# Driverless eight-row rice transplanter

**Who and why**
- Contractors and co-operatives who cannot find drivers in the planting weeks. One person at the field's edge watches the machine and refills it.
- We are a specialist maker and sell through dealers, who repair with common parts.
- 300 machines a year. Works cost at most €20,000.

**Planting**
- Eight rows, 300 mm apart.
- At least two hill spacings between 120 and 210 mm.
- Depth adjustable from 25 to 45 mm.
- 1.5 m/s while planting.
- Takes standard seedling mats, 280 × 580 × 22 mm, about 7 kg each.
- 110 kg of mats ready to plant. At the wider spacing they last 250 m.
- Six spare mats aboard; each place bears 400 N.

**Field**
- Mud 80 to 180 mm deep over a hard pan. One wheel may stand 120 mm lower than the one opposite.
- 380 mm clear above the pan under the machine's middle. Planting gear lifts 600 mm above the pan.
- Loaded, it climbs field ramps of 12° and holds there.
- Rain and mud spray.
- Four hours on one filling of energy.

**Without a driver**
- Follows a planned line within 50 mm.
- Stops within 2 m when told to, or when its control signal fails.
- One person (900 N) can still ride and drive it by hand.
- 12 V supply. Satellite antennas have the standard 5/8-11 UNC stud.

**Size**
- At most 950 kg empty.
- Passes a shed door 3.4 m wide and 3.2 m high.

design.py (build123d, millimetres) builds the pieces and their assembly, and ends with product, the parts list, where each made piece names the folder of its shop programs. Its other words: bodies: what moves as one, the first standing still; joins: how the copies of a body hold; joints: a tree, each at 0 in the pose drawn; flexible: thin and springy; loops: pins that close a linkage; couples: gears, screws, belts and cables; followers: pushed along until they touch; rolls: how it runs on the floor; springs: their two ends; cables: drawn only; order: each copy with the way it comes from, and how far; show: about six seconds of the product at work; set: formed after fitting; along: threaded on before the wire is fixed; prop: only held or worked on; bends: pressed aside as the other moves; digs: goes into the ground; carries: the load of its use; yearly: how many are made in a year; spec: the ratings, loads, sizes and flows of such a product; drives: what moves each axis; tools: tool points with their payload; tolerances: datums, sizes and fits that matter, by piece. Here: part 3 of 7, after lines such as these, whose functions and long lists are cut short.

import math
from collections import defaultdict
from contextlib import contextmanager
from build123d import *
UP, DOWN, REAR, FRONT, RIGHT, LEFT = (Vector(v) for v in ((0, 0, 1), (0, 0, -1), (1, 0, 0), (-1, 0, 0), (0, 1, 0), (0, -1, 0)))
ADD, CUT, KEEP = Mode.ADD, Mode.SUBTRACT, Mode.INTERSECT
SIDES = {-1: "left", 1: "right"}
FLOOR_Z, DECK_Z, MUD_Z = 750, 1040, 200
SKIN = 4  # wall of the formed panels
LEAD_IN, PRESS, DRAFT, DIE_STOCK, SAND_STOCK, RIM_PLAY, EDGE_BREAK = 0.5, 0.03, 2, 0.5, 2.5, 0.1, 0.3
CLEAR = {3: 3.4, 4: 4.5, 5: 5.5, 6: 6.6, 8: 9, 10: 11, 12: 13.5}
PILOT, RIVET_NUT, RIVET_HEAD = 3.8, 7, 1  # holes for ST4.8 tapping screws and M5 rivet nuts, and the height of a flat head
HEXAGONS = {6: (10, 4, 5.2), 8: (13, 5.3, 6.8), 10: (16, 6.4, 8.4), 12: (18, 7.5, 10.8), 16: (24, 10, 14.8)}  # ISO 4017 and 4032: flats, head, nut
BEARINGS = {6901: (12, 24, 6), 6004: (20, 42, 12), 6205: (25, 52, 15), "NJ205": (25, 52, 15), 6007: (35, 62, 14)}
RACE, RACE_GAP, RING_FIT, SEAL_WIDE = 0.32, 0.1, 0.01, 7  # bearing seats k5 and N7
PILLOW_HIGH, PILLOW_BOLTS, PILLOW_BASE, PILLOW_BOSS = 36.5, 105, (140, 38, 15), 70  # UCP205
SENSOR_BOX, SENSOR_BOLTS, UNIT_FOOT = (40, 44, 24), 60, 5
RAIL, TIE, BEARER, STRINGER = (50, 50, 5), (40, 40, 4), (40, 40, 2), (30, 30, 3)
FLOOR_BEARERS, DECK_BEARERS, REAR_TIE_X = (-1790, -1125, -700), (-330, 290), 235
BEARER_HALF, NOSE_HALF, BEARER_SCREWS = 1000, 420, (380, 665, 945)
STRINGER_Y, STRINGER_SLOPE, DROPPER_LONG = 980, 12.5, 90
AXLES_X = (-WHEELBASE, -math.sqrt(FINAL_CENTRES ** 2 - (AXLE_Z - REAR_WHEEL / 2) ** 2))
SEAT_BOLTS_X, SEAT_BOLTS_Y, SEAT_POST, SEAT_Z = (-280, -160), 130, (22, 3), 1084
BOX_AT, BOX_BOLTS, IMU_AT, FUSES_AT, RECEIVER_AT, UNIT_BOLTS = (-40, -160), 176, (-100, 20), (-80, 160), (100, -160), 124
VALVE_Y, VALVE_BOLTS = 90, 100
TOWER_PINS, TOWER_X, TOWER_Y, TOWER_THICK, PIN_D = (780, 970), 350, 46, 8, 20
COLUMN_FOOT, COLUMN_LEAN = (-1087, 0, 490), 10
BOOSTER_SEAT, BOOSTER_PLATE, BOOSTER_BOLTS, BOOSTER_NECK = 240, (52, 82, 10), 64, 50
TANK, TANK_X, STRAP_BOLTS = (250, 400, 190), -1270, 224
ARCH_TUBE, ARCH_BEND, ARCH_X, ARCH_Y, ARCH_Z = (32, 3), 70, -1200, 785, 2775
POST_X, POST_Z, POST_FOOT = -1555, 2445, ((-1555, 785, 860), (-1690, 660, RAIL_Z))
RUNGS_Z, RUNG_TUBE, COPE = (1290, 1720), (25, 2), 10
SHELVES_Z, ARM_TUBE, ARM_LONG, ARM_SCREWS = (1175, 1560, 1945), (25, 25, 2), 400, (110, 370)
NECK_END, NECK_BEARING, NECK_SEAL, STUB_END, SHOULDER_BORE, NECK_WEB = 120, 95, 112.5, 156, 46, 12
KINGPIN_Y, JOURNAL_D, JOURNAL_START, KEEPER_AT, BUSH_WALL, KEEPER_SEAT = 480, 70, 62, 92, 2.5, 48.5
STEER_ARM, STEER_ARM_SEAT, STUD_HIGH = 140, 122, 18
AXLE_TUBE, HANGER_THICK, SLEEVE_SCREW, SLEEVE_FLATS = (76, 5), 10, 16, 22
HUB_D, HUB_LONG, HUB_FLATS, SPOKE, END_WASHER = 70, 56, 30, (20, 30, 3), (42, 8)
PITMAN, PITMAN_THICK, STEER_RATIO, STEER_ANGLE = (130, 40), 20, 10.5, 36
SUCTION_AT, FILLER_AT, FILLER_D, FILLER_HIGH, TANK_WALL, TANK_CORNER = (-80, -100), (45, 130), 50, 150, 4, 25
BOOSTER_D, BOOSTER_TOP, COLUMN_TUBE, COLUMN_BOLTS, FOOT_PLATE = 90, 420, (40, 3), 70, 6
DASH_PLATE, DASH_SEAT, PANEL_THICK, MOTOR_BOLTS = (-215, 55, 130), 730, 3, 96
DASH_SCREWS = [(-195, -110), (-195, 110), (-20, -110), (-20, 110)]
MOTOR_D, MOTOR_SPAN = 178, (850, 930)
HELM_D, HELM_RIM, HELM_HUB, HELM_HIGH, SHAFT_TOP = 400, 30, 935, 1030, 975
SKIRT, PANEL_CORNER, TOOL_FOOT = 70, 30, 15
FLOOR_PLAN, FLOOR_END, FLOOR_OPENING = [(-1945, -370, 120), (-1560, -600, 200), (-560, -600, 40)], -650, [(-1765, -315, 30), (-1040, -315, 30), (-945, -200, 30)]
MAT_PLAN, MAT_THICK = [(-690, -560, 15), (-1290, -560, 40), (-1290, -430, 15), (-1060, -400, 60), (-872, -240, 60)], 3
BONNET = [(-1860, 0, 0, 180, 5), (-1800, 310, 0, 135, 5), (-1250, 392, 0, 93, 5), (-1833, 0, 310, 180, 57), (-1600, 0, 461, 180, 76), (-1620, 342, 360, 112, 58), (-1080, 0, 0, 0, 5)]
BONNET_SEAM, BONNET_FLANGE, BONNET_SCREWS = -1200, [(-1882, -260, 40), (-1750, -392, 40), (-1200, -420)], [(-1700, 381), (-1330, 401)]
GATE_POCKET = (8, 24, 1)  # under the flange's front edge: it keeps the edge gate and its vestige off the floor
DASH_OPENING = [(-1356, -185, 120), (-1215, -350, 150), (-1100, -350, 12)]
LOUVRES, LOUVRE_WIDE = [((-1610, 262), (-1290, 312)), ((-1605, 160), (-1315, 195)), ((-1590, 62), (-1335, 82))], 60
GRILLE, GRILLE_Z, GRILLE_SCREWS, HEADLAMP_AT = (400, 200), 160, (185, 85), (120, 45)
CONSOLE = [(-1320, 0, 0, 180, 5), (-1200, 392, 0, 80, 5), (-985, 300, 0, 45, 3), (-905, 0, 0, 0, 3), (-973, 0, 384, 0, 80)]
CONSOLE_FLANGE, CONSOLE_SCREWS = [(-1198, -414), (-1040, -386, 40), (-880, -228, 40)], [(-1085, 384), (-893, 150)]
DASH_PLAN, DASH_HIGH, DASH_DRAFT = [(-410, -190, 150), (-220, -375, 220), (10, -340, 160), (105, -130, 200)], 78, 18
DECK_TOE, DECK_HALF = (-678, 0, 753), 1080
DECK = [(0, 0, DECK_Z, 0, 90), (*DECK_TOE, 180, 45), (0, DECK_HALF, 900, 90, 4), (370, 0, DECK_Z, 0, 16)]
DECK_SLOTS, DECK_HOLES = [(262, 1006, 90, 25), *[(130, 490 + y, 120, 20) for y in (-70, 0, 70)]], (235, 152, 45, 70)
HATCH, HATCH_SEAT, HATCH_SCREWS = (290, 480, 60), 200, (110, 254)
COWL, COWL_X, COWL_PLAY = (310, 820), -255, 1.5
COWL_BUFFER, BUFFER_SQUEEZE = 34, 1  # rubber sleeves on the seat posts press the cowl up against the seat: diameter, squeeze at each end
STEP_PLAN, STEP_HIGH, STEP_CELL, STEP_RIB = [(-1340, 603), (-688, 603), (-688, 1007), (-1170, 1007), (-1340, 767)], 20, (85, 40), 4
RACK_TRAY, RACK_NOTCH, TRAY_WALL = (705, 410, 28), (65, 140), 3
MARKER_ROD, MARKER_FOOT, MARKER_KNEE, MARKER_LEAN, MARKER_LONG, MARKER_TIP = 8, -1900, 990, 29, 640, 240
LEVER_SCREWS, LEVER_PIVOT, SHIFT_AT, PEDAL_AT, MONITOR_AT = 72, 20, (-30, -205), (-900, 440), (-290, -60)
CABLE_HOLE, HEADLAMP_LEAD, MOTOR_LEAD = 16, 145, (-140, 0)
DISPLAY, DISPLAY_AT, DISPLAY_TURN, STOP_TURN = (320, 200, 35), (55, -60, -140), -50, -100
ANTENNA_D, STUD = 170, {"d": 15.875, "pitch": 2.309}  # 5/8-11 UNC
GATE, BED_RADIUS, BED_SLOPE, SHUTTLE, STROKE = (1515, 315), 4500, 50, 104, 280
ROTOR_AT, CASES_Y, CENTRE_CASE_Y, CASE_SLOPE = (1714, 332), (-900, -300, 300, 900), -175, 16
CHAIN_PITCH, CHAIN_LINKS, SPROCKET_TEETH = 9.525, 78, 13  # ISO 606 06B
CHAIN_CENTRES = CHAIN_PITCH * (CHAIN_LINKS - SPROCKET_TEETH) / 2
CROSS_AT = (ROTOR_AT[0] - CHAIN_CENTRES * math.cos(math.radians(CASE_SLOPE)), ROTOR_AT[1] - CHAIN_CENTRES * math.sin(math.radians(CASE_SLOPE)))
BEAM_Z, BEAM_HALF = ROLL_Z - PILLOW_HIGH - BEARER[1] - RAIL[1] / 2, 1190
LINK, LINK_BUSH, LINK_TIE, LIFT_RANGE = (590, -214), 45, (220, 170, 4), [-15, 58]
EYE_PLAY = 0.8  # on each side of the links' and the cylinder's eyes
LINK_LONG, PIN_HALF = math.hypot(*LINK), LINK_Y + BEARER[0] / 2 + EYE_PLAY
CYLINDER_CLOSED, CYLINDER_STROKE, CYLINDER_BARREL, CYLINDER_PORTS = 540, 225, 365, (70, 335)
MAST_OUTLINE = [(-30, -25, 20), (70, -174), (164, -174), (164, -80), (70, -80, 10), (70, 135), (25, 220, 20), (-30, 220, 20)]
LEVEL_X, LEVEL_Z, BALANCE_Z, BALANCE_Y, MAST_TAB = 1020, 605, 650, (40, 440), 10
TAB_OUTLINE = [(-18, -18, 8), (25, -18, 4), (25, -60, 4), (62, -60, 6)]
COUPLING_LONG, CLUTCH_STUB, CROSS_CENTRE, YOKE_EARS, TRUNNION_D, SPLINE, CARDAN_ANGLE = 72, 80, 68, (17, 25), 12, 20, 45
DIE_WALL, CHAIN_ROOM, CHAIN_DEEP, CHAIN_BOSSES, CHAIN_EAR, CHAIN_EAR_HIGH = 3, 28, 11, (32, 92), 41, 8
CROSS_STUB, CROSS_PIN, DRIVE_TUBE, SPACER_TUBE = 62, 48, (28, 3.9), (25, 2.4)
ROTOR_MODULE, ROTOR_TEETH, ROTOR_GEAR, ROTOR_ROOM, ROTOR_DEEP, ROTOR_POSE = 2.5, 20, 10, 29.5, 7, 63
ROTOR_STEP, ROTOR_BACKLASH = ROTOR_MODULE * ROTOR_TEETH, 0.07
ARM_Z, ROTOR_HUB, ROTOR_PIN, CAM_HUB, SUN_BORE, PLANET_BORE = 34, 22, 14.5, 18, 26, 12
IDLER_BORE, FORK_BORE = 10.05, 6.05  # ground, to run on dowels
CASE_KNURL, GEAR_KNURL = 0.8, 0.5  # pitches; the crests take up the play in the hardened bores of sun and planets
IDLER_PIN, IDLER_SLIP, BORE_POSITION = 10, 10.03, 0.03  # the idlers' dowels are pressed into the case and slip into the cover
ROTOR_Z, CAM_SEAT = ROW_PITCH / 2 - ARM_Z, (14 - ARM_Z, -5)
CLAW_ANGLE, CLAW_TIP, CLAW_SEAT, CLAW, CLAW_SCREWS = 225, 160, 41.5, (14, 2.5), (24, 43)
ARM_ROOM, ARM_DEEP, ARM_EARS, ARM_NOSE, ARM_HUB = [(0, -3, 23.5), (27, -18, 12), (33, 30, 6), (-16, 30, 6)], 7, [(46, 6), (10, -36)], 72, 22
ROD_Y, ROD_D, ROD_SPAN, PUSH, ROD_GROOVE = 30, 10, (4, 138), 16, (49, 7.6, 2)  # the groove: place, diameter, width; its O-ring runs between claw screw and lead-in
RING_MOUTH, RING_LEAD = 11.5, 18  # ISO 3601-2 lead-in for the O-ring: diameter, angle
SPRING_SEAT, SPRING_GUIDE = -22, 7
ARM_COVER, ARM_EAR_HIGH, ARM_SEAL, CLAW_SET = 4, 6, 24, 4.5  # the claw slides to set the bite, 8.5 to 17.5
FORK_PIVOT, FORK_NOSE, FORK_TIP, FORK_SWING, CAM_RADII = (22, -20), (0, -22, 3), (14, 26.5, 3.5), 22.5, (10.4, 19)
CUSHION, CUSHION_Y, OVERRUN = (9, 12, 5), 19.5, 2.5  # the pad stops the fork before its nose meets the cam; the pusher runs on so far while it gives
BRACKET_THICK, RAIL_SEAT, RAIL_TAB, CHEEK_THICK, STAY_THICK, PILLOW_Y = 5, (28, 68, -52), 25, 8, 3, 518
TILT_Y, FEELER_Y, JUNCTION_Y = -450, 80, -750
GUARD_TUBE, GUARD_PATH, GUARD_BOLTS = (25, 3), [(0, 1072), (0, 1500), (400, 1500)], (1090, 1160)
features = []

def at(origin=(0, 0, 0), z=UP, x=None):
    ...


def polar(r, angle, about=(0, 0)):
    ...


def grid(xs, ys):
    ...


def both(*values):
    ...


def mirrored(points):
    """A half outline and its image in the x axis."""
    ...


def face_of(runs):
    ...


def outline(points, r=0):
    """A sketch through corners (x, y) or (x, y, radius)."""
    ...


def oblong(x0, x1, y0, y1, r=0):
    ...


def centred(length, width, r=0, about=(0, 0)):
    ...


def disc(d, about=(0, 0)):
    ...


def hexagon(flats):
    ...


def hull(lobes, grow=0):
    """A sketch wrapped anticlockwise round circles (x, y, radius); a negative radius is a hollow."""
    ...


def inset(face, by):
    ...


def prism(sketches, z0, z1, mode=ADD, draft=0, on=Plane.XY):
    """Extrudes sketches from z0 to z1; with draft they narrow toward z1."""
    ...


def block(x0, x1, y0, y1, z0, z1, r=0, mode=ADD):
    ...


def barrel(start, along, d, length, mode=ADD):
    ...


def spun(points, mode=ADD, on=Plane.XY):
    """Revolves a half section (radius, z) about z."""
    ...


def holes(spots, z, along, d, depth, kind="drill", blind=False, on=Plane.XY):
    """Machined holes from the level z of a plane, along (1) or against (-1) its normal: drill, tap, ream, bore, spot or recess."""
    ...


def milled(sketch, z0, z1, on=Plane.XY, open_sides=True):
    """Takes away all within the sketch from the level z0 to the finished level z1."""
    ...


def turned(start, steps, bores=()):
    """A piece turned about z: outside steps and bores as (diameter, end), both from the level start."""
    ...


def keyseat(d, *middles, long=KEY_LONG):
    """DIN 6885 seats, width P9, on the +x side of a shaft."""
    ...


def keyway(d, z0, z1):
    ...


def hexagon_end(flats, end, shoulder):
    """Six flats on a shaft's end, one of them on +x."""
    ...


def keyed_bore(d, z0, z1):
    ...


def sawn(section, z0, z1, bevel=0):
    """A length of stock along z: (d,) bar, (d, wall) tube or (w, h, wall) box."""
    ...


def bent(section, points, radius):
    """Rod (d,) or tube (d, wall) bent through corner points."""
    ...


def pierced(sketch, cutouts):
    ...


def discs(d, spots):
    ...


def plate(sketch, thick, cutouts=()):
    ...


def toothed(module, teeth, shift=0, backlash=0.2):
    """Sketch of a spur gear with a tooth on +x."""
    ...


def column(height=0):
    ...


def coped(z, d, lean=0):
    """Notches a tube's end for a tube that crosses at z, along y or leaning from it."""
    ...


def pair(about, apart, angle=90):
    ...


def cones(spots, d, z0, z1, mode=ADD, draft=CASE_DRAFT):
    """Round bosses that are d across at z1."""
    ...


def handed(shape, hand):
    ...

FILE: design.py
# Steering gear

def make_booster():
    r = BOOSTER_D / 2
    with BuildPart() as housing:
        spun([(17.55, BOOSTER_SEAT - 20), (BOOSTER_NECK / 2, BOOSTER_SEAT - 20), (BOOSTER_NECK / 2, BOOSTER_SEAT), (r, BOOSTER_SEAT), (r, BOOSTER_SEAT + 70), (r - 8, BOOSTER_SEAT + 80), (r - 8, BOOSTER_TOP - 30), (r, BOOSTER_TOP - 22),
              (r, BOOSTER_TOP), (17.55, BOOSTER_TOP)])
        prism([centred(30, 44, 10, (0, y)) for y in both(BOOSTER_BOLTS - 6)], BOOSTER_SEAT, BOOSTER_SEAT + 12)
        block(25, 52, -30, 30, BOOSTER_TOP - 80, BOOSTER_TOP - 40, 4)  # ports G1/4
        holes(grid([0], both(BOOSTER_BOLTS)), BOOSTER_SEAT, 1, CLEAR[10], 12)
        holes(grid([0], both(COLUMN_BOLTS / 2)), BOOSTER_TOP, -1, 8, 16)
    return housing.part


def make_booster_output():
    end = 1 - STUD_HIGH - PITMAN_THICK
    with BuildPart() as shaft:
        spun([(0, end), (17.5, end), (17.5, BOOSTER_SEAT + 80), (0, BOOSTER_SEAT + 80)])
        hexagon_end(HUB_FLATS, end, -STUD_HIGH)
        holes([(0, 0)], end, 1, 12, 26)
    return shaft.part


def make_booster_input():
    with BuildPart() as shaft:
        prism(disc(35), BOOSTER_SEAT + 80.5, BOOSTER_TOP - 1)
        keyed_bore(20.04, BOOSTER_TOP - 36, BOOSTER_TOP)
    return shaft.part


def column_keys():
    return BOOSTER_TOP - 20, MOTOR_SPAN[1] - 20, SHAFT_TOP - 18


def make_column_shaft():
    with BuildPart() as shaft:
        turned(BOOSTER_TOP - 36, [(20, SHAFT_TOP)])
        keyseat(20, *column_keys())
        holes([(0, 0)], SHAFT_TOP, -1, 8, 16, "tap", blind=True)
    return shaft.part


def make_column_foot():
    with BuildPart() as foot:
        plate(disc(BOOSTER_D + 6), FOOT_PLATE, [disc(30), *discs(CLEAR[8], grid([0], both(COLUMN_BOLTS / 2)))])
    return foot.part


def make_column_tube():
    with BuildPart() as tube:
        sawn(COLUMN_TUBE, 0, DASH_SEAT - BOOSTER_TOP - 2 * FOOT_PLATE)
    return tube.part


def make_dash_plate():
    front, rear, half = DASH_PLATE
    with BuildPart() as bracket:
        plate(outline(mirrored([(front, -half, 15), (0, -half, 15), (rear, -half / 3, 15)])), FOOT_PLATE, [disc(30), oblong(front + 45, -60, 45 - half, half - 45, 15)])
        holes(DASH_SCREWS + pair((0, 0), MOTOR_BOLTS), FOOT_PLATE, -1, 6, FOOT_PLATE, "tap")
    return bracket.part


def make_steering_motor():
    foot, (low, high), r = DASH_SEAT + SKIN + PANEL_THICK, MOTOR_SPAN, MOTOR_D / 2
    with BuildPart() as stator:
        spun([(20.05, foot), (58, foot), (58, foot + 6), (36, foot + 6), (36, low - 20), (r, low, 10), (r, high, 12), (20.05, high)])
        prism(disc(MOTOR_D - 59), low + 19.9, high - 39.9, CUT)
        block(-r - 14, -r + 10, -25, 25, low + 15, high - 20, 5)  # plug
        holes(pair((0, 0), MOTOR_BOLTS), foot, 1, CLEAR[6], 6)
    return stator.part


def make_steering_rotor():
    with BuildPart() as rotor:
        prism(disc(40), MOTOR_SPAN[0], HELM_HUB)
        prism(disc(MOTOR_D - 60), MOTOR_SPAN[0] + 20, MOTOR_SPAN[1] - 40)
        keyed_bore(20.04, MOTOR_SPAN[0], HELM_HUB)
    return rotor.part


def make_steering_wheel():
    r, dish = (HELM_D - HELM_RIM) / 2, HELM_HIGH - HELM_HUB
    with BuildPart() as wheel:
        Torus(r, HELM_RIM / 2)
        spun([(0, -dish), (30, -dish), (62, -45), (62, -22, 12), (0, -22)])
        for angle in (0, 120, 240):
            prism(outline([(40, -48), (r, -7), (r, 5), (40, -30)]), -16, 16, on=Plane.XZ.rotated((0, 0, angle)))
        keyed_bore(20.04, -dish, SHAFT_TOP - HELM_HIGH)
        prism(disc(CLEAR[8]), -dish, 0, CUT)
        prism(disc(26), SHAFT_TOP - HELM_HIGH + 6, 0, CUT)
    return wheel.part


# Bodywork

def faceted(facets, wall):
    """A convex body behind its facets, with rounded edges; with a wall, the room in it."""
    solid = Solid.make_box(6000, 6000, 3000, Plane((-3000, -3000, -200)))
    for x, y, z, turn, rise in facets:
        for s in SIDES if y else (1,):
            normal = Vector(*polar(math.cos(math.radians(rise)), s * turn), math.sin(math.radians(rise)))
            solid = solid.split(Plane(Vector(x, s * y, z) - normal * wall, z_dir=normal), Keep.BOTTOM)
    return solid.fillet(PANEL_CORNER - wall, [edge for edge in solid.edges() if edge.center().Z > -199])


def pan(sketch, high, draft, r, wall):
    """An upturned pan on the sketch; with a wall, the room in it."""
    lean = math.radians(draft)
    with BuildPart() as body:
        prism(inset(sketch, wall / math.cos(lean) - TOOL_FOOT * math.tan(lean)), -TOOL_FOOT, high - wall, draft=draft)
        fillet(body.edges().group_by(Axis.Z)[-1], r - wall)
    return body.part


def formed(form, x0=-3000, x1=3000, flange=None, z0=0):
    """A sheet drawn over a form and trimmed at z0, x0 and x1."""
    add(form(0))
    if flange:
        prism(flange, 0, SKIN)
        features.append(dict(kind="trim", sketch=flange, along=DOWN, depth=SKIN))
    add(form(SKIN), mode=CUT)
    block(x0, x1, -3000, 3000, z0, 3000, mode=KEEP)


def windows(sketches, z0, z1, on=Plane.XY):
    """Openings routed through a wall that lies between two levels."""
    prism(sketches, z0, z1, CUT, on=on)
    features.extend(dict(kind="window", sketch=on.location * Pos(0, 0, z1) * sketch, along=on.z_dir * math.copysign(1, z1 - z0), depth=abs(z1 - z0)) for sketch in sketches)


def each_side(spots):
    return [(x, s * y) for x, y in spots for s in SIDES]


def floor_form(wall):
    return pan(outline(mirrored(FLOOR_PLAN)), SKIRT, 5, 15, wall)


def floor_screws():
    return each_side([(x, BEARER_SCREWS[0]) for x in FLOOR_BEARERS[::2]])


def make_floor():
    with BuildPart() as floor:
        formed(floor_form, x1=FLOOR_END)
        windows([outline(mirrored(FLOOR_OPENING))], SKIRT, SKIRT - SKIN)
        windows([centred(BEARER[0] + 6, 70, 11, (x, y)) for x, y in grid(FLOOR_BEARERS[1:], both(605))], SKIRT, 0)
        holes(floor_screws(), SKIRT, -1, CLEAR[5], SKIN)
        holes(each_side(BONNET_SCREWS + CONSOLE_SCREWS) + pair(PEDAL_AT, LEVER_SCREWS, 0), SKIRT, -1, RIVET_NUT, SKIN)
        holes([PEDAL_AT], SKIRT, -1, CABLE_HOLE, SKIN)
        holes([(MARKER_FOOT, 0)], SKIRT, -1, CLEAR[8], SKIN)
    return floor.part


def make_floor_mat():
    with BuildPart() as mat:
        plate(outline(mirrored(MAT_PLAN)), MAT_THICK, [*[centred(110, 10, 4, (-790, y)) for y in range(-200, 201, 40)], *[centred(10, 70, 4, (x, y)) for x, y in grid(range(-1230, -740, 40), both(510))],
                                                       centred(96, 44, 8, PEDAL_AT), *discs(12, floor_screws()[2:])])
    return mat.part


def bonnet_form(wall):
    return faceted(BONNET, wall)


def grille_seat():
    x, _, _, _, lean = BONNET[0]
    return Location((x, 0, 0), (0, lean, 0)) * at((0, 0, GRILLE_Z), FRONT, LEFT)


def gate_pocket(mode):
    (long, wide, deep), front = GATE_POCKET, BONNET_FLANGE[0][0]
    prism(oblong(front - 2 * wide, front + long, -wide / 2, wide / 2, 3), 0, deep, mode, 30)


def bonnet_room():
    """All that lies under the bonnet."""
    with BuildPart() as room:
        add(bonnet_form(SKIN))
        block(-3000, 0, -3000, 3000, -300, 0)
        gate_pocket(ADD)
    return room.part


def vent_core(way):
    """The slide that forms the air intake, or the louvres of one side."""
    half = LOUVRE_WIDE / 2
    with BuildPart() as core:
        if way == FRONT:
            prism(centred(GRILLE[0] - 52, GRILLE[1] - 42, 15, (0, GRILLE_Z)), BONNET[0][0] - 80, BONNET[0][0] + 40, draft=DRAFT, on=Plane.YZ)
        else:
            prism([outline([(a[0], a[1] - half), (b[0] - 12, b[1] - half), (b[0], b[1] + half), (a[0] + 12, a[1] + half)], 10) for a, b in LOUVRES], -440 * way.Y, -330 * way.Y, draft=DRAFT, on=Plane.XZ)
            prism(oblong(-1630, -1270, 20, 360), -440 * way.Y, -470 * way.Y, on=Plane.XZ)
        add(bonnet_form(SKIN), mode=CUT)
    return core.part


def bonnet_casting():
    with BuildPart() as shell:
        formed(bonnet_form, x1=BONNET_SEAM, flange=outline(mirrored(BONNET_FLANGE)))
        prism(outline(mirrored(DASH_OPENING)), 565, 430, CUT, DRAFT)
        add([vent_core(way) for way in (FRONT, LEFT, RIGHT)], mode=CUT)
        gate_pocket(CUT)
    return shell.part


def make_bonnet():
    with BuildPart() as bonnet:
        add(bonnet_casting())
        holes(each_side(BONNET_SCREWS), SKIN, -1, CLEAR[5], SKIN)
        holes(grid(*[both(v) for v in GRILLE_SCREWS]), 0, -1, RIVET_NUT, SKIN, on=Plane(grille_seat()))
    return bonnet.part


def make_grille():
    slots = [centred(130, 9, 4, p) for p in grid(both(80), range(-65, 10, 18))] + [centred(50, 9, 4, p) for p in grid(both(40), range(25, 70, 18))]
    with BuildPart() as grille:
        plate(centred(*GRILLE, 20), PANEL_THICK, slots + discs(CLEAR[5], grid(*[both(v) for v in GRILLE_SCREWS])) + discs(CLEAR[6], grid(both(HEADLAMP_AT[0]), HEADLAMP_AT[1:]))
              + discs(CABLE_HOLE, grid(both(HEADLAMP_LEAD), HEADLAMP_AT[1:])))
    return grille.part


def make_headlamp():
    with BuildPart() as lamp:
        prism(centred(84, 56, 14), 0, 18, draft=10)
        holes([(0, 0)], 0, 1, 6, 12)
    return lamp.part


def console_form(wall):
    return faceted(CONSOLE, wall)


def make_console():
    with BuildPart() as console:
        formed(console_form, x0=CONSOLE_FLANGE[0][0], flange=outline(mirrored(CONSOLE_FLANGE)))
        windows([oblong(BONNET_SEAM - 30, -950, -40, 40, 20)], 428, 368)
        holes(each_side(CONSOLE_SCREWS), SKIN, -1, CLEAR[5], SKIN)
    return console.part


def dash_form(wall):
    return pan(outline(mirrored(DASH_PLAN)), DASH_HIGH, DASH_DRAFT, 25, wall)


def dash_holes():
    """Ways for the column, the filler neck, the cables and the screws."""
    lean = math.radians(COLUMN_LEAN)
    filler = ((TANK_X + FILLER_AT[0] - column(DASH_SEAT + SKIN).position.X) / math.cos(lean), FILLER_AT[1])
    return [disc(30), disc(FILLER_D + 8, filler), *discs(CABLE_HOLE, (SHIFT_AT, MONITOR_AT, MOTOR_LEAD))], DASH_SCREWS + pair((0, 0), MOTOR_BOLTS), pair(SHIFT_AT, LEVER_SCREWS, 0) + pair(MONITOR_AT, 3 * LEVER_SCREWS)


def make_dash():
    ways, bolts, pilots = dash_holes()
    with BuildPart() as dash:
        formed(dash_form)
        windows(ways, DASH_HIGH, DASH_HIGH - SKIN)
        holes(bolts, DASH_HIGH, -1, CLEAR[6], SKIN)
        holes(pilots, DASH_HIGH, -1, RIVET_NUT, SKIN)
    return dash.part


def make_dash_panel():
    ways, bolts, pilots = dash_holes()
    with BuildPart() as panel:
        plate(inset(outline(mirrored(DASH_PLAN)), 44), PANEL_THICK, ways + discs(CLEAR[6], bolts) + discs(CLEAR[5], pilots))
    return panel.part


def make_monitor():
    with BuildPart() as monitor:
        prism(pierced(centred(60, 3 * LEVER_SCREWS + 20, 8), discs(CLEAR[5], pair((0, 0), 3 * LEVER_SCREWS))), 0, 4)
        prism(outline([(-45, 0), (45, 0), (45, 10), (-35, 55, 8)]), -95, 95, on=Plane.XZ)
    return monitor.part


def deck_place():
    return Location(DECK_TOE, (0, -STRINGER_SLOPE, 0))


def hatch_place():
    return Location(DECK_TOE, (0, -DECK[1][4], 0)) * Pos(HATCH_SEAT, 0)


def deck_form(wall):
    return deck_place().inverse() * faceted(DECK, wall)


def deck_screws():
    return grid(DECK_BEARERS, both(*BEARER_SCREWS[1:]))


def make_deck():
    level = Plane(deck_place().inverse())
    seen = lambda x, y, z=DECK_Z: level.from_local_coords((x, y, z))
    x, y, apart_x, apart_y = DECK_HOLES
    with BuildPart() as deck:
        formed(deck_form)
        for slot_x, slot_y, long, wide in DECK_SLOTS:
            middle = seen(slot_x, 0)
            windows([centred(long, wide, 8, (middle.X, s * slot_y)) for s in SIDES], middle.Z + 16, middle.Z - 20)
        windows([oblong(seen(320, 0).X, seen(420, 0).X, -105, 105, 15)], 70, 0)  # for the top links
        windows([centred(120, HATCH[1] - 60, 20, ((deck_place().inverse() * hatch_place()).position.X, 0))], 150, 60)
        holes(grid(SEAT_BOLTS_X, both(SEAT_BOLTS_Y)), DECK_Z, -1, SEAT_POST[0] + 2, SKIN, on=level)
        holes(each_side(grid([x - apart_x / 2, x + apart_x / 2], [y - apart_y / 2, y + apart_y / 2])), DECK_Z, -1, 18, SKIN, on=level)
        holes([(COWL_X + x, y) for x, y in cowl_levers()], DECK_Z, -1, CABLE_HOLE, SKIN, on=level)
        holes(deck_screws(), DECK_Z, -1, CLEAR[5], SKIN, on=level)
        holes(grid(*[both(v) for v in HATCH_SCREWS]), 0, -1, RIVET_NUT, SKIN, on=Plane(deck_place().inverse() * hatch_place()))
    return deck.part


def hatch_form(wall):
    return pan(centred(*HATCH[:2], 50), HATCH[2], 10, 20, wall)


def make_battery_hatch():
    with BuildPart() as hatch:
        formed(hatch_form, flange=centred(HATCH[0] + 50, HATCH[1] + 50, 40))
        holes(grid(*[both(v) for v in HATCH_SCREWS]), SKIN, -1, CLEAR[5], SKIN)
    return hatch.part


def cowl_form(wall):
    return pan(centred(*COWL, 40), SEAT_Z - DECK_Z, 15, 12, wall)


def cowl_levers():
    return [(10, -290), (60, 290)]


def make_seat_cowl():
    top = SEAT_Z - DECK_Z
    with BuildPart() as cowl:
        formed(cowl_form, z0=COWL_PLAY)
        windows([centred(215, 22, 8, (-10, y)) for y in both(345)], top, top - SKIN)
        holes(grid([x - COWL_X for x in SEAT_BOLTS_X], both(SEAT_BOLTS_Y)), top, -1, SEAT_POST[0] + 0.5, SKIN)
        holes(cowl_levers(), top, -1, CABLE_HOLE, SKIN)
        holes([p for lever in cowl_levers() for p in pair(lever, LEVER_SCREWS, 0)], top, -1, RIVET_NUT, SKIN)
    return cowl.part


def make_cowl_buffer():
    with BuildPart() as sleeve:
        prism(pierced(disc(COWL_BUFFER), [disc(SEAT_POST[0] + 1)]), -BUFFER_SQUEEZE, SEAT_Z - SKIN - DECK_Z + BUFFER_SQUEEZE)
    return sleeve.part


def make_seat():
    with BuildPart() as seat:
        prism(outline([(-690, 0, 25), (-140, 0, 25), (-140, 120, 200), (-105, 400, 25), (-165, 408, 25), (-290, 150, 90), (-480, 90, 200), (-700, 80, 30)]), -220, 220, on=Plane.XZ)
        fillet(seat.edges().filter_by(Plane.XZ), 18)
        prism(outline([(-720, 70), (-230, 55, 50), (-160, 420), (-720, 420)]), -165, 165, CUT, on=Plane.XZ)  # the well between the bolsters
        holes(grid(SEAT_BOLTS_X, both(SEAT_BOLTS_Y)), 0, 1, 8, 16)
    return seat.part


def make_lever_base():
    with BuildPart() as base:
        prism(pierced(centred(LEVER_SCREWS + 16, 36, 8), discs(CLEAR[5], pair((0, 0), LEVER_SCREWS, 0))), 0, 4)
        prism(outline([(-26, 4), (26, 4), (20, 34, 14), (-20, 34, 14)]), -15, 15, on=Plane.XZ)
        block(-30, 30, -6.1, 6.1, 6, 40, mode=CUT)
        barrel((0, -10, LEVER_PIVOT), RIGHT, 8, 20)
    return base.part


def lever_arm(path):
    prism(disc(24), -6, 6, on=Plane.XZ)
    bent((10,), [(0, 0, 6), *path], 20)
    barrel((0, -10, 0), RIGHT, 8.1, 20, CUT)

def lever(path, knob):
    with BuildPart() as handle:
        lever_arm(path)
        spun([(0, -10), (9, -10), (knob / 2, knob, 40), (knob / 2 - 2, 1.8 * knob, 10), (0, 1.8 * knob)], on=Plane(path[-1], z_dir=Vector(path[-1]) - Vector(path[-2])))
    return handle.part


def make_shift_lever():
    return lever([(0, 0, 35), (-135, -90, 115), (-160, -100, 185)], 48)


def make_cowl_lever():
    return lever([(0, 0, 35), (-10, 0, 70)], 32)


def make_brake_pedal():
    with BuildPart() as pedal:
        lever_arm([(0, 0, 40), (-70, 0, 110)])
        prism(centred(90, 80, 12), 0, 10, on=Plane((-70, 0, 110), x_dir=(1, 0, -1), z_dir=(1, 0, 1)))
    return pedal.part


def step_screws():
    return grid(FLOOR_BEARERS[1:], BEARER_SCREWS[1:])


def make_side_step():
    (long, wide), half = STEP_CELL, STEP_HIGH / 2
    slot = oblong(STEP_PLAN[0][0] - 10, FLOOR_BEARERS[1] + long / 2 - STEP_RIB / 2, ARCH_Y - (wide - STEP_RIB) / 2, ARCH_Y + (wide - STEP_RIB) / 2)
    cells = [centred(long - STEP_RIB, wide - STEP_RIB, 0, (FLOOR_BEARERS[1] + i * long, ARCH_Y + k * wide)) & inset(outline(STEP_PLAN), STEP_RIB) for i, k in grid(range(-2, 6), range(-4, 6)) if k or i > 0]
    cells = [cell.faces()[0] for cell in cells if cell and cell.faces() and cell.faces()[0].area > 400]
    with BuildPart() as grating:
        for end in both(half):
            prism((outline(STEP_PLAN) - slot).face(), 0, end, draft=DRAFT)
            prism([inset(cell, -half * math.tan(math.radians(DRAFT))) for cell in cells], end, 0, CUT, DRAFT)
        prism([centred(20, wide, 0, p) for p in step_screws()], -TRAY_WALL / 2, TRAY_WALL / 2)
        for end in both(half):
            cones(step_screws(), 12, 0, end, draft=DRAFT)
            cones(step_screws(), 5, end, 0, CUT, DRAFT)
    return grating.part


def tray_screws():
    return grid(both((ARCH_X - POST_X) / 2), both((ARM_SCREWS[1] - ARM_SCREWS[0]) / 2))


def make_rack_tray():
    (long, wide, high), (deep, gap) = RACK_TRAY, RACK_NOTCH
    end = [(long / 2, -wide / 2), (long / 2, -gap / 2 - 15), (long / 2 - deep, -gap / 2)]
    plan = outline([(s * x, s * y) for s in SIDES for x, y in mirrored(end)], 16)
    with BuildPart() as tray:
        prism(plan, high, 0, draft=10)
        prism(inset(plan, TRAY_WALL), high, TRAY_WALL, CUT, 10)
        prism([centred(30, 44, 4, p) for p in grid(range(-140, 141, 40), range(-81, 82, 54))], 0, TRAY_WALL, CUT)
        prism(discs(CLEAR[5], tray_screws()), 0, TRAY_WALL, CUT)
    return tray.part


def marker_end():
    return at(UP * (MARKER_KNEE - FLOOR_Z)) * Rot(0, MARKER_LEAN, 0) * Pos(0, 0, MARKER_LONG)


def make_centre_marker():
    with BuildPart() as rod:
        bent((MARKER_ROD,), [(0, 0, -16), (0, 0, MARKER_KNEE - FLOOR_Z), marker_end().position], 3 * MARKER_ROD)
    return rod.part


def make_marker_tip():
    with BuildPart() as tip:
        spun([(MARKER_ROD / 2 + 0.1, -40), (8, -40), (11, 60), (4, MARKER_TIP - 40, 3), (0, MARKER_TIP - 40), (0, 0), (MARKER_ROD / 2 + 0.1, 0)])
        prism(outline([(6, -30), (52, -42, 4), (52, -30, 4), (6, 20)]), -3, 3, on=Plane.XZ)
    return tip.part


# Navigation kit and lamps

def make_antenna():
    r = ANTENNA_D / 2
    with BuildPart() as antenna:
        spun([(0, -22), (STUD["d"] / 2, -22), (STUD["d"] / 2, 0), (18, 0), (18, 26), (r, 46, 4), (r, 64, 8), (r / 2, 87, 100), (0, 87)])
    return antenna.part


def make_antenna_nut():
    with BuildPart() as nut:
        prism(pierced(hexagon(HEXAGONS[16][0]), [disc(STUD["d"])]), 0, 14)
    return nut.part


def make_radio():
    with BuildPart() as radio:
        spun([(0, 22), (STUD["d"] / 2, 22), (STUD["d"] / 2, 0), (45, 0), (45, 60), (65, 70, 6), (65, 260, 14), (0, 260)])
    return radio.part


def make_display():
    (wide, high, thick), (x, y, z) = DISPLAY, DISPLAY_AT
    with BuildPart() as display:
        prism(centred(wide, high, 16, (y, z)), x, x + thick, on=Plane.YZ)
        prism(centred(wide - 50, high - 40, 3, (y, z)), x + thick - 2, x + thick, CUT, on=Plane.YZ)
        bent((24,), [(0, 0, 0), (0, 0, z), (x + 5, 0, z)], 24)
        holes([(0, 0)], 0, -1, 8, 20)
    return display.part


def make_stop_button():
    with BuildPart() as station:
        prism(pierced(oblong(-14, 30, -15, 15, 6), [disc(CLEAR[8])]), 0, 4)
        block(16, 72, -28, 28, 0, 44, 8)
        spun([(0, 44), (12, 44), (12, 54), (20, 54), (20, 66, 8), (0, 66)], on=Plane((44, 0, 0)))
    return station.part


def make_work_lamp():
    with BuildPart() as lamp:
        prism(disc(22), 0, 36)
        prism(centred(110, 110, 20, (0, 82)), 22, -22, draft=8, on=Plane.YZ)
        prism(discs(22, grid((-28, 0, 28), (54, 82, 110))), 22, 16, CUT, 30, Plane.YZ)  # reflectors
        holes([(0, 0)], 0, 1, 8, 20)
    return lamp.part


# Lift

def bed(s, n=0):
    """The point (x, z) of the side view."""
    return polar(BED_RADIUS + n, 90 - BED_SLOPE + math.degrees(s / BED_RADIUS), polar(-BED_RADIUS, 90 - BED_SLOPE, GATE))


def bed_place(s, y=0, n=0):
    """x points up the bed, z stands on it."""
    (x, z), (x1, z1) = bed(s, n), bed(s, n + 1)
    return at((x, y, z), (x1 - x, 0, z1 - z), (z - z1, 0, x1 - x))


def seen_from(origin, points):
    return [(p[0] - origin[0], p[1] - origin[1], *p[2:]) for p in points]


def make_link_bar():
    with BuildPart() as bar:
        sawn(TIE, COPE + 3, LINK_LONG - COPE - 3)
        for z in (0, LINK_LONG):
            coped(z, LINK_BUSH)
    return bar.part


def make_link_eye():
    with BuildPart() as eye:
        turned(-BEARER[0] / 2, [(LINK_BUSH, BEARER[0] / 2)], [(PIN_D + 3, BEARER[0] / 2)])
    return eye.part


def make_link_bush():
    with BuildPart() as bush:
        prism(pierced(disc(PIN_D + 3 + PRESS), [disc(PIN_D)]), -BEARER[0] / 2, BEARER[0] / 2)
    return bush.part


def make_link_tie():
    long, wide, thick = LINK_TIE
    with BuildPart() as tie:
        plate(centred(long, wide, 10), thick, [centred(long - 90, wide - 100, 30)])
    return tie.part


def make_link_pin():
    with BuildPart() as pin:
        turned(-PIN_HALF - 6, [(PIN_D + 8, -PIN_HALF), (PIN_D - 0.08, PIN_HALF)])
        holes([(0, 0)], PIN_HALF, -1, 12, 24, "tap", blind=True)
    return pin.part


def make_mast_plate():
    with BuildPart() as mast:
        plate(outline(MAST_OUTLINE), TOWER_THICK)
        holes([(0, z - TOWER_PINS[0]) for z in TOWER_PINS], TOWER_THICK, -1, PIN_D + 0.2, TOWER_THICK)
    return mast.part


def make_mast_tab():
    with BuildPart() as tab:
        plate(outline(mirrored(TAB_OUTLINE)), MAST_TAB)
        holes([(0, 0), *grid([BALANCE_Z - LEVEL_Z], both(BALANCE_Y[0]))], MAST_TAB, -1, 6, MAST_TAB, "tap")
    return tab.part


def make_roll_housing():
    start = JOURNAL_START + BUSH_WALL
    with BuildPart() as housing:
        block(-KEEPER_SEAT, KEEPER_SEAT, -TOWER_Y, TOWER_Y, start, NECK_END)
        holes([(0, 0)], start, 1, JOURNAL_D + 2 * BUSH_WALL, NECK_END - start, "bore")
        holes([(0, KEEPER_AT)], KEEPER_SEAT, -1, 10, 12, "tap", on=Plane.YZ)
    return housing.part


def cross_eye():
    prism(disc(36), EYE_PLAY - TOWER_Y, TOWER_Y - EYE_PLAY)
    prism(disc(PIN_D), -TOWER_Y, TOWER_Y, CUT)


def make_lift_cylinder():
    with BuildPart() as cylinder:
        spun([(0, 0), (17, 0), (17, 25), (30, 40), (30, CYLINDER_BARREL), (15.05, CYLINDER_BARREL), (15.05, 60), (0, 60)], on=Plane.YZ)
        for x in CYLINDER_PORTS:
            barrel((x, 25, 0), RIGHT, 22, 18)
        cross_eye()
    return cylinder.part


def make_lift_piston():
    with BuildPart() as rod:
        barrel((0, 0, 0), FRONT, 30, CYLINDER_CLOSED - 60)
        cross_eye()
    return rod.part


def make_lift_valve():
    with BuildPart() as valve:
        prism(pierced(centred(70, VALVE_BOLTS + 22, 5), discs(CLEAR[8], pair((0, 0), VALVE_BOLTS))), 0, 8)
        block(-35, 35, -38, 38, 8, 80)
        barrel((-75, 0, 55), REAR, 38, 150)  # the two solenoids
    return valve.part


def take_off_span():
    return AXLES_X[0] + STUB_END + 1, DECK_BEARERS[1] + 50


def make_take_off_shaft():
    start, end = take_off_span()
    with BuildPart() as shaft:
        sawn((25,), start - end, 0)
        keyseat(25, -15, start - end + 15)
    return shaft.part


def make_take_off_coupling():
    with BuildPart() as sleeve:
        turned(0, [(42, COUPLING_LONG)], [(25.04, COUPLING_LONG)])
        keyway(25, 0, COUPLING_LONG)
        holes(grid([0], [SLEEVE_SCREW, COUPLING_LONG - SLEEVE_SCREW]), -21, 1, 8, 10, "tap", on=Plane.YZ)
    return sleeve.part


def make_clutch_field():
    seat = PILLOW_BASE[2] - PILLOW_HIGH
    with BuildPart() as field:
        prism(disc(72), 22, 50)
        prism(pierced(outline([(s * x, z) for s in SIDES for x, z in [(66, 40), (66, -12), (39, -12), (39, 22)][::-s]]), discs(CLEAR[10], grid(both(PILLOW_BOLTS / 2), [0]))), -seat - 3, -seat, on=Plane.XZ)  # torque yoke
        prism(disc(44.1), 0, 60, CUT)
    return field.part


def make_clutch_rotor():
    with BuildPart() as rotor:
        spun([(0, 20), (26, 20), (26, 21.9), (22, 21.9), (22, 50.1), (35, 50.1), (35, 64), (10.05, 64), (10.05, 58), (15.05, 58), (15.05, 53), (0, 53)])
        keyed_bore(25 - PRESS, 0, 50)
    return rotor.part


def make_clutch_armature():
    with BuildPart() as armature:
        spun([(0, 53.1), (15, 53.1), (15, 57.9), (10, 57.9), (10, 64.1), (35, 64.1), (35, CLUTCH_STUB), (12.5, CLUTCH_STUB), (12.5, CLUTCH_STUB + 36), (0, CLUTCH_STUB + 36)])
        keyseat(25, CLUTCH_STUB + 21)
    return armature.part


def yoke(way):
    """The two ears about a cross at the origin, on a bridge to the side way."""
    inner, outer = YOKE_EARS
    for s in SIDES:
        prism(pierced(hull([(0, 0, 11), (0, 29 * way, 11)]), [disc(TRUNNION_D + 0.1)]), s * inner, s * outer, on=Plane.YZ)
    block(-outer, outer, -11, 11, 30 * way, 40 * way)


def make_cardan_yoke():
    with BuildPart() as hub:
        prism(disc(42), -CROSS_CENTRE, -30)
        yoke(-1)
        keyed_bore(25.04, -CROSS_CENTRE, 36 - CROSS_CENTRE)
        barrel((0, 0, SLEEVE_SCREW - CROSS_CENTRE), FRONT, 8, 22, CUT)
    return hub.part


def make_cardan_cross():
    inner, outer = YOKE_EARS
    with BuildPart() as cross:
        for way in (REAR, RIGHT):
            barrel(way * -outer, way, TRUNNION_D, 2 * outer)
            barrel(way * (0.1 - inner), way, TRUNNION_D + 3, 2 * inner - 0.2)
        block(-9, 9, -9, 9, -8, 8)
    return cross.part


def make_cardan_tube():
    with BuildPart() as tube:
        yoke(1)
        prism(disc(34), 40, 420)
        prism(centred(SPLINE + 0.1, SPLINE + 0.1, 2), 60, 420, CUT)
    return tube.part


def make_cardan_spline():
    with BuildPart() as shaft:
        yoke(1)
        prism(centred(SPLINE, SPLINE, 2), 40, 380)
    return shaft.part


# Chain cases

def dished(lobes, deep, start=-DIE_STOCK):
    """The outside of a die-cast half round a room."""
    with BuildPart() as outside:
        prism(hull(lobes, DIE_WALL), start, deep + DIE_WALL, draft=DRAFT)
        fillet(outside.edges().group_by(Axis.Z)[-1], DIE_WALL + 1)
    return outside.part


def hollow(lobes, deep, start=-DIE_STOCK):
    with BuildPart() as room:
        prism(hull(lobes), start, deep, draft=DRAFT)
        fillet(room.edges().group_by(Axis.Z)[-1], 1)
    return room.part


def cored(spots, *steps):
    """Drafted cores (diameter, start, end) that leave stock in a bore."""
    for d, start, end in steps:
        prism(discs(d - 2 * DIE_STOCK, spots), start, end, CUT, DRAFT)


def chain_lobes():
    return [(0, 0, CHAIN_ROOM), (CHAIN_CENTRES, 0, CHAIN_ROOM)]


def chain_ears():
    return [polar(CHAIN_EAR, a) for a in both(140)] + [(CHAIN_CENTRES + CHAIN_EAR - 3, 0)] + grid([2 * CHAIN_CENTRES / 3], both(CHAIN_EAR - 3))


def chain_case_casting():
    _, seat, wide = BEARINGS[6004]
    with BuildPart() as half:
        add(dished(chain_lobes(), CHAIN_DEEP))
        prism([hull([(x, y, 7), (x + (lobe[0] - x) / 2 * (abs(x - lobe[0]) < 50), y / 2, 10)]) for (x, y), lobe in zip(chain_ears(), [chain_lobes()[k] for k in (0, 0, 1, 1, 1)])], -DIE_STOCK, CHAIN_EAR_HIGH, draft=DRAFT)
        for lobe, end in zip(chain_lobes(), CHAIN_BOSSES):
            cones([lobe[:2]], seat + 2 * DIE_WALL + 1, CHAIN_DEEP, end)
        add(hollow(chain_lobes(), CHAIN_DEEP), mode=CUT)
        cones([(CHAIN_CENTRES, 0)], seat + 1, 0, CHAIN_BOSSES[1] - wide - 9, CUT)
        for lobe, end in zip(chain_lobes(), CHAIN_BOSSES):
            cored([lobe[:2]], (seat, end - wide - 9, end - 9 - DIE_STOCK), (35, end - 10, end))
    return half.part


def make_chain_case_half():
    with BuildPart() as half:
        add(chain_case_casting())
        milled(hull(chain_lobes(), 22), -2 * DIE_STOCK, 0)
        for lobe, end in zip(chain_lobes(), CHAIN_BOSSES):
            holes([lobe[:2]], end - BEARINGS[6004][2] - 9, 1, *BEARINGS[6004][1:], "bore", blind=True)
            holes([lobe[:2]], end - 9, 1, 35, 9, "bore")
        holes(chain_ears(), 0, 1, CLEAR[6], CHAIN_EAR_HIGH)
    return half.part


def sprocket_radius():
    return CHAIN_PITCH / 2 / math.sin(math.pi / SPROCKET_TEETH)


def make_sprocket():
    r, step = sprocket_radius(), 360 / SPROCKET_TEETH
    with BuildPart() as wheel:
        prism(outline([p for k in range(SPROCKET_TEETH) for p in (polar(r + 2.2, (k - 0.46) * step), (*polar(r - 6.4, k * step), 3.2), polar(r + 2.2, (k + 0.46) * step))]), -2.6, 2.6)
        prism(disc(29), 1 - CHAIN_DEEP, CHAIN_DEEP - 1)
        prism(disc(27), -CHAIN_DEEP, CHAIN_DEEP)
        keyed_bore(20 - PRESS, -CHAIN_DEEP, CHAIN_DEEP)
    return wheel.part


def make_sprocket_spacer():
    with BuildPart() as spacer:
        sawn(SPACER_TUBE, 0, CHAIN_BOSSES[1] - CHAIN_BOSSES[0])
    return spacer.part


def make_chain():
    path = [(x, 0, sprocket_radius()) for x, _, _ in chain_lobes()]
    with BuildPart() as chain:
        prism(pierced(hull(path, 4.1), [hull(path, -4.1)]), -5.4, 5.4)
        prism(hull(path, 2.2), -2.86, 2.86, CUT)  # between the inner plates
        prism(discs(6.35, grid([k * CHAIN_PITCH for k in range(2, 31)], both(sprocket_radius()))), -2.86, 2.86)
    return chain.part


def pinned_shaft(half, pin):
    with BuildPart() as shaft:
        turned(-half, [(20, half)])
        keyseat(20, 0)
        holes(grid([0], both(pin)), 10, -1, 6, 20, on=Plane.YZ)
    return shaft.part


def make_cross_stub():
    return pinned_shaft(CROSS_STUB, CROSS_PIN)


def make_rotor_shaft():
    return pinned_shaft(ROTOR_Z + ROTOR_HUB, ROTOR_Z + ROTOR_PIN)


def drive_tube(apart):
    with BuildPart() as tube:
        sawn(DRIVE_TUBE, CHAIN_BOSSES[0] + 3, apart - CHAIN_BOSSES[0] - 3)
        holes(grid([0], [CROSS_PIN, apart - CROSS_PIN]), DRIVE_TUBE[0] / 2, -1, 6, DRIVE_TUBE[0], on=Plane.YZ)
    return tube.part


def make_outer_drive_tube():
    return drive_tube(CASES_Y[1] - CASES_Y[0])


def make_short_drive_tube():
    return drive_tube(CENTRE_CASE_Y - CASES_Y[1])


def make_middle_drive_tube():
    return drive_tube(CASES_Y[2] - CENTRE_CASE_Y)


# Rotors

def rotor_lobes():
    return [(x, 0, ROTOR_ROOM) for x in both(2 * ROTOR_STEP)]


def rotor_axes(k):
    return grid(both(k * ROTOR_STEP), [0])


def rotor_ears():
    return grid(both(1.5 * ROTOR_STEP), both(ROTOR_ROOM + 8))


def rotor_casting(hub, planet_end, centre, planet):
    with BuildPart() as half:
        add(dished(rotor_lobes(), ROTOR_DEEP))
        prism([hull([(x, y, 5.5), (x, y / 2, 9)]) for x, y in rotor_ears()], -DIE_STOCK, 6, draft=DRAFT)
        cones([(0, 0)], hub[0], ROTOR_DEEP, hub[1], draft=DRAFT)
        cones(rotor_axes(2), BEARINGS[6901][1] + 2 * DIE_WALL, ROTOR_DEEP, planet_end, draft=DRAFT)
        cones(rotor_axes(1), 16, ROTOR_DEEP, 17, draft=DRAFT)
        add(hollow(rotor_lobes(), ROTOR_DEEP), mode=CUT)
        cones(rotor_axes(1), 16, ROTOR_DEEP, ROTOR_GEAR / 2 + 0.3, draft=10)
        cored([(0, 0)], *centre)
        cored(rotor_axes(1), (IDLER_PIN, ROTOR_GEAR / 2, 13))
        cored(rotor_axes(2), (BEARINGS[6901][1], ROTOR_DEEP, 13 - DIE_STOCK), planet)
    return half.part


def face_rotor(casting, dowel_seat):
    add(casting)
    milled(hull(rotor_lobes(), 16), -2 * DIE_STOCK, 0)
    holes(rotor_axes(1), ROTOR_GEAR / 2, 1, dowel_seat, 8.2, "bore", blind=True)
    holes(rotor_axes(2), ROTOR_DEEP, 1, *BEARINGS[6901][1:], "bore", blind=True)


def rotor_tolerances(dowel_seat):
    """Dowel and bearing seats are bored in one set-up with the joint face and the middle bore."""
    level = ROTOR_DEEP + BEARINGS[6901][2] / 2
    return {"general": "ISO 2768-mK", "datums": [[0, ROTOR_ROOM + DIE_WALL / 2, 0], [0, 0, level]],
            "features": [{"at": [*p, level], "d": d, "position": BORE_POSITION} for k, d in ((1, dowel_seat), (2, BEARINGS[6901][1])) for p in rotor_axes(k)]}


def rotor_case_casting():
    return rotor_casting((46, 17), 17, [(40, ROTOR_DEEP, 14 - DIE_STOCK), (31, 13, 17)], (CAM_HUB + 1, 12, 14))


def make_rotor_case():
    with BuildPart() as half:
        face_rotor(rotor_case_casting(), IDLER_PIN)
        holes([(0, 0)], ROTOR_DEEP, 1, 40, SEAL_WIDE, "bore", blind=True)
        holes(rotor_ears(), 0, 1, 5, 6, "tap")
    return half.part


def rotor_cover_casting():
    return rotor_casting((30, ROTOR_HUB), ROTOR_HUB, [(20, ROTOR_DEEP, ROTOR_HUB)], (CAM_HUB, 12, ROTOR_HUB))


def make_rotor_cover():
    with BuildPart() as half:
        face_rotor(rotor_cover_casting(), IDLER_SLIP)
        holes([(0, 0)], ROTOR_DEEP, 1, 20.04, ROTOR_HUB - ROTOR_DEEP, "bore")
        holes(rotor_axes(2), 13, 1, CAM_HUB, ROTOR_HUB - 13, "bore")
        holes(rotor_ears(), 0, 1, CLEAR[5], 6)
        holes([(0, ROTOR_PIN)], 16, -1, 6, 32, on=Plane.XZ)
    return half.part


def flatted(d):
    """A round with a flat on +x."""
    return (disc(d) - oblong(d / 2 - 1, d, -d, d)).face()


def rotor_gear(bore, hub=0):
    with BuildPart() as gear:
        prism(pierced(toothed(ROTOR_MODULE, ROTOR_TEETH, backlash=ROTOR_BACKLASH), [bore]), -ROTOR_GEAR / 2, ROTOR_GEAR / 2)
        if hub:
            prism(pierced(disc(hub), [bore]), -ROTOR_GEAR / 2, 0.2 - ROTOR_DEEP)
    return gear.part


def make_sun_gear():
    return rotor_gear(flatted(SUN_BORE + 0.1), SUN_BORE + 6)


def make_idler_gear(bore=IDLER_BORE):
    return rotor_gear(disc(bore))


def make_planet_gear():
    return rotor_gear(flatted(PLANET_BORE + 0.1), PLANET_BORE + 4)


def knurled(d, start, end, pitch):
    features.append(dict(kind="knurl", d=d, span=(start, end), pitch=pitch))  # DIN 82 RAA, half a pitch larger over its crests; drawn plain


def make_sun_carrier():
    case = CHAIN_BOSSES[1] - ROTOR_Z
    with BuildPart() as carrier:
        turned(case - 8, [(35 + PRESS, case), (28, -ROTOR_GEAR / 2), (SUN_BORE, ROTOR_GEAR / 2)], [(20.5, ROTOR_GEAR / 2)])
        knurled(35 + PRESS, case - 8, case, CASE_KNURL)  # it keeps the sun from turning in the chain case
        knurled(SUN_BORE, *both(ROTOR_GEAR / 2 - 1), GEAR_KNURL)
        milled(oblong(-12, 12, -ROTOR_GEAR / 2, ROTOR_GEAR, 4), SUN_BORE / 2, SUN_BORE / 2 - 1, Plane.YZ, open_sides=False)
    return carrier.part


def make_planet_shaft():
    r = PLANET_BORE / 2
    with BuildPart() as shaft:
        turned(-13, [(PLANET_BORE, ARM_Z + ARM_HUB)])
        knurled(PLANET_BORE, -ROTOR_GEAR / 2, ROTOR_GEAR / 2, GEAR_KNURL)
        milled(oblong(-10, 10, -18, ROTOR_GEAR / 2, 4), r, r - 1, Plane.YZ, open_sides=False)
        holes([(0, ARM_Z + ARM_HUB - 6)], r, -1, 4, 2 * r, on=Plane.YZ)
    return shaft.part


def cam(hand, stock=0):
    """It draws the pusher back and lets it drop at +x."""
    low, high = CAM_RADII
    runs = [[(low, 0), (low, 25), (low, 50)], [(low, 50), ((low + high) / 2 - 0.3, 95), (high, 135)], [(high, 135), (high, 250), (high, 360)]]
    with BuildPart() as lobe:
        prism(face_of([[polar(r, -a) for r, a in run] for run in runs]), -5, 5)
        fillet(lobe.edges().filter_by(Axis.Z).sort_by_distance((low, 0, 0))[0], 1.5)
        prism(disc(CAM_HUB + PRESS + 2 * stock), *CAM_SEAT)
        prism(disc(PLANET_BORE + 0.3), -ARM_Z, 5, CUT)
    return handed(lobe.part, -hand)


def make_cam_left():
    return cam(-1)


def make_cam_right():
    return cam(1)


def guide_core(hand):
    """The slide that cores the rod's guide and forms the O-ring's lead-in."""
    r, mouth = ROD_D / 2 - DIE_STOCK, RING_MOUTH / 2
    start, throat, end = 35, ARM_NOSE - (mouth - r) / math.tan(math.radians(RING_LEAD)), ARM_NOSE + 35
    with BuildPart() as core:
        spun([(0, start), (r, start), (r, throat), (mouth, ARM_NOSE), (mouth, end), (0, end)], on=Plane((0, hand * ROD_Y, 0), z_dir=REAR))
    return core.part


def arm_casting(hand):
    start, top = -ARM_DEEP - DIE_STOCK, CLAW_SEAT + 2 * DIE_STOCK
    with BuildPart() as arm:
        add(dished(ARM_ROOM, ARM_DEEP, start))
        prism(outline([(8, 30), (30, ROD_Y - 14), (ARM_NOSE, ROD_Y - 8, 3), (ARM_NOSE, top, 3), (14, top, 3)]), start, ARM_DEEP + 1, draft=DRAFT)  # rod guide and claw seat
        prism([hull([(x, y, 4.5), (0.7 * x, 0.7 * y, 8)]) for x, y in ARM_EARS], start, ARM_EAR_HIGH - ARM_DEEP, draft=DRAFT)
        cones([(0, 0)], 19, ARM_DEEP, ARM_HUB, draft=DRAFT)
        cones([FORK_PIVOT], 11, ARM_DEEP, 13, draft=DRAFT)
        add(hollow(ARM_ROOM, ARM_DEEP, start), mode=CUT)
        cored([(0, 0)], (PLANET_BORE, ARM_DEEP, ARM_HUB))
        add(guide_core(1), mode=CUT)
    return handed(arm.part, hand)


def planting_arm(hand):
    above = Plane(origin=(0, 0, 0), x_dir=REAR, z_dir=RIGHT * hand)
    with BuildPart() as arm:
        add(arm_casting(hand))
        milled(centred(110, 90, 0, (22, 0)), -ARM_DEEP - 2 * DIE_STOCK, -ARM_DEEP)
        holes([(0, 0)], ARM_DEEP, 1, PLANET_BORE + 0.04, ARM_HUB - ARM_DEEP, "bore")
        holes([(FORK_PIVOT[0], hand * FORK_PIVOT[1])], ARM_DEEP, 1, 6, 6, "ream")
        holes([(x, hand * y) for x, y in ARM_EARS], -ARM_DEEP, 1, CLEAR[4], ARM_EAR_HIGH)
        milled(oblong(8, ARM_NOSE, -10, 10), CLAW_SEAT + 3 * DIE_STOCK, CLAW_SEAT, above)
        holes([(hand * ROD_Y, 0)], ARM_NOSE, -1, ROD_D, ARM_NOSE - 30, "ream", on=Plane.YZ)
        holes([(hand * ROD_Y, 0)], ARM_NOSE, -1, ROD_D - 0.2, ARM_NOSE - SPRING_SEAT, "spot", blind=True, on=Plane.YZ)  # spring seat
        holes(grid(CLAW_SCREWS, [0]), CLAW_SEAT, -1, 4, 7, "tap", on=above)
        holes([(0, ARM_HUB - 6)], -10, 1, 4, 20, on=Plane.YZ)
    return arm.part


def make_planting_arm_left():
    return planting_arm(-1)


def make_planting_arm_right():
    return planting_arm(1)


def make_arm_cover():
    sketch = hull(ARM_ROOM, DIE_WALL) + [hull([(x, y, 4.5), (0.7 * x, 0.7 * y, 8)]) for x, y in ARM_EARS]
    with BuildPart() as cover:
        plate(sketch.face(), ARM_COVER)
        holes([(0, 0)], ARM_COVER, -1, ARM_SEAL, ARM_COVER)
        holes(ARM_EARS, ARM_COVER, -1, 4, ARM_COVER, "tap")
    return cover.part


def make_arm_seal():
    with BuildPart() as seal:
        prism(pierced(disc(ARM_SEAL + 0.2), [disc(CAM_HUB - 0.2)]), 0, ARM_COVER)
    return seal.part


def make_rod_seal():
    with BuildPart() as ring:
        Torus(4.25, 0.75)
    return ring.part


def make_pusher_cushion():
    with BuildPart() as pad:
        prism(centred(*CUSHION[:2], 1), 0, CUSHION[2])
    return pad.part


def make_fork(bore=FORK_BORE):
    with BuildPart() as fork:
        sketch = hull([FORK_NOSE, (*FORK_PIVOT, 6), (25, 2, 3.5), (*FORK_TIP[:2], 2.2), (2, 0, -19.5), (13, -17.5, -2.5)]) + disc(2 * FORK_TIP[2], FORK_TIP)
        prism(pierced(sketch.face(), [disc(bore, FORK_PIVOT)]), 0.3 - ARM_DEEP, ARM_DEEP - 0.3)
    return fork.part


def make_push_rod():
    (x, _, r), (groove, core, wide) = FORK_TIP, ROD_GROOVE
    with BuildPart() as rod:
        turned(SPRING_SEAT + 2, [(SPRING_GUIDE, ROD_SPAN[0]), (ROD_D - 0.05, ROD_SPAN[1])])
        prism(pierced(disc(2 * ROD_D), [disc(core)]), groove - wide / 2, groove + wide / 2, CUT)
        features.append(dict(kind="groove", z=groove, rim=ROD_D / 2, deep=(ROD_D - core) / 2, half=wide / 2))
        milled(oblong(-10, 10, x - r - 0.1, x + r + PUSH + OVERRUN + 0.5, 3), ROD_D / 2, -1, Plane.YZ, open_sides=False)  # the fork draws it back; a stone may hold it there
    return rod.part


def make_pusher():
    with BuildPart() as pusher:
        prism(pierced(outline(mirrored([(ROD_Y + 1 - CLAW_SEAT, -CLAW[0] / 2, 1), (7.5, -CLAW[0] / 2, 6)])), [disc(ROD_D - 0.05 - PRESS)]), -6, 0)
    return pusher.part


def make_push_spring():
    with BuildPart() as spring:
        prism(pierced(disc(9.6), [disc(7.4)]), 0, ROD_SPAN[0] - SPRING_SEAT)
    return spring.part


def make_claw():
    wide, thick = CLAW
    with BuildPart() as claw:
        plate(outline(mirrored([(13, -wide / 2, 3), (CLAW_TIP, -wide / 2), (CLAW_TIP, 2.5 - wide / 2), (CLAW_TIP - 45, -1.6, 1.5)])), thick, [hull([(x + by, 0, CLEAR[4] / 2) for by in both(CLAW_SET)]) for x in CLAW_SCREWS])
        prism(outline([(CLAW_TIP, 0), (CLAW_TIP, 2 * thick), (CLAW_TIP - 2 * thick / math.tan(math.radians(20)), 2 * thick)]), -wide, wide, CUT, on=Plane.XZ)
    return claw.part


# Frame of the planting unit

def guide_place(y=0):
    """The guide rail's section: x is s and y is n."""
    return bed_place(60, y) * Pos(-60, 0) * Rot(90, 0, 0)


def guide_point(s, n):
    point = spot(guide_place(), s, n)
    return point.X, point.Z


def row_case(y):
    return side_view(CROSS_AT[0], y, CROSS_AT[1]) * Rot(0, 0, CASE_SLOPE)


def guide_bolts():
    return [(sum(RAIL_SEAT[:2]) / 2, y - CHAIN_EAR_HIGH - 2.5 * BRACKET_THICK - RAIL_TAB + 10) for y in CASES_Y]


def make_beam():
    half = RAIL[0] / 2
    with BuildPart() as beam:
        sawn(RAIL, -BEAM_HALF, BEAM_HALF)
        holes(grid([0], both(*GUARD_BOLTS)), half, -1, CLEAR[8], 2 * half, on=Plane.YZ)
        holes(pair((0, TILT_Y), SENSOR_BOLTS) + pair((0, JUNCTION_Y), UNIT_BOLTS), half, -1, 5, RAIL[2], "tap", on=Plane.YZ)
        holes(pair((0, FEELER_Y), SENSOR_BOLTS), -half, 1, 5, RAIL[2], "tap", on=Plane.YZ)
    return beam.part
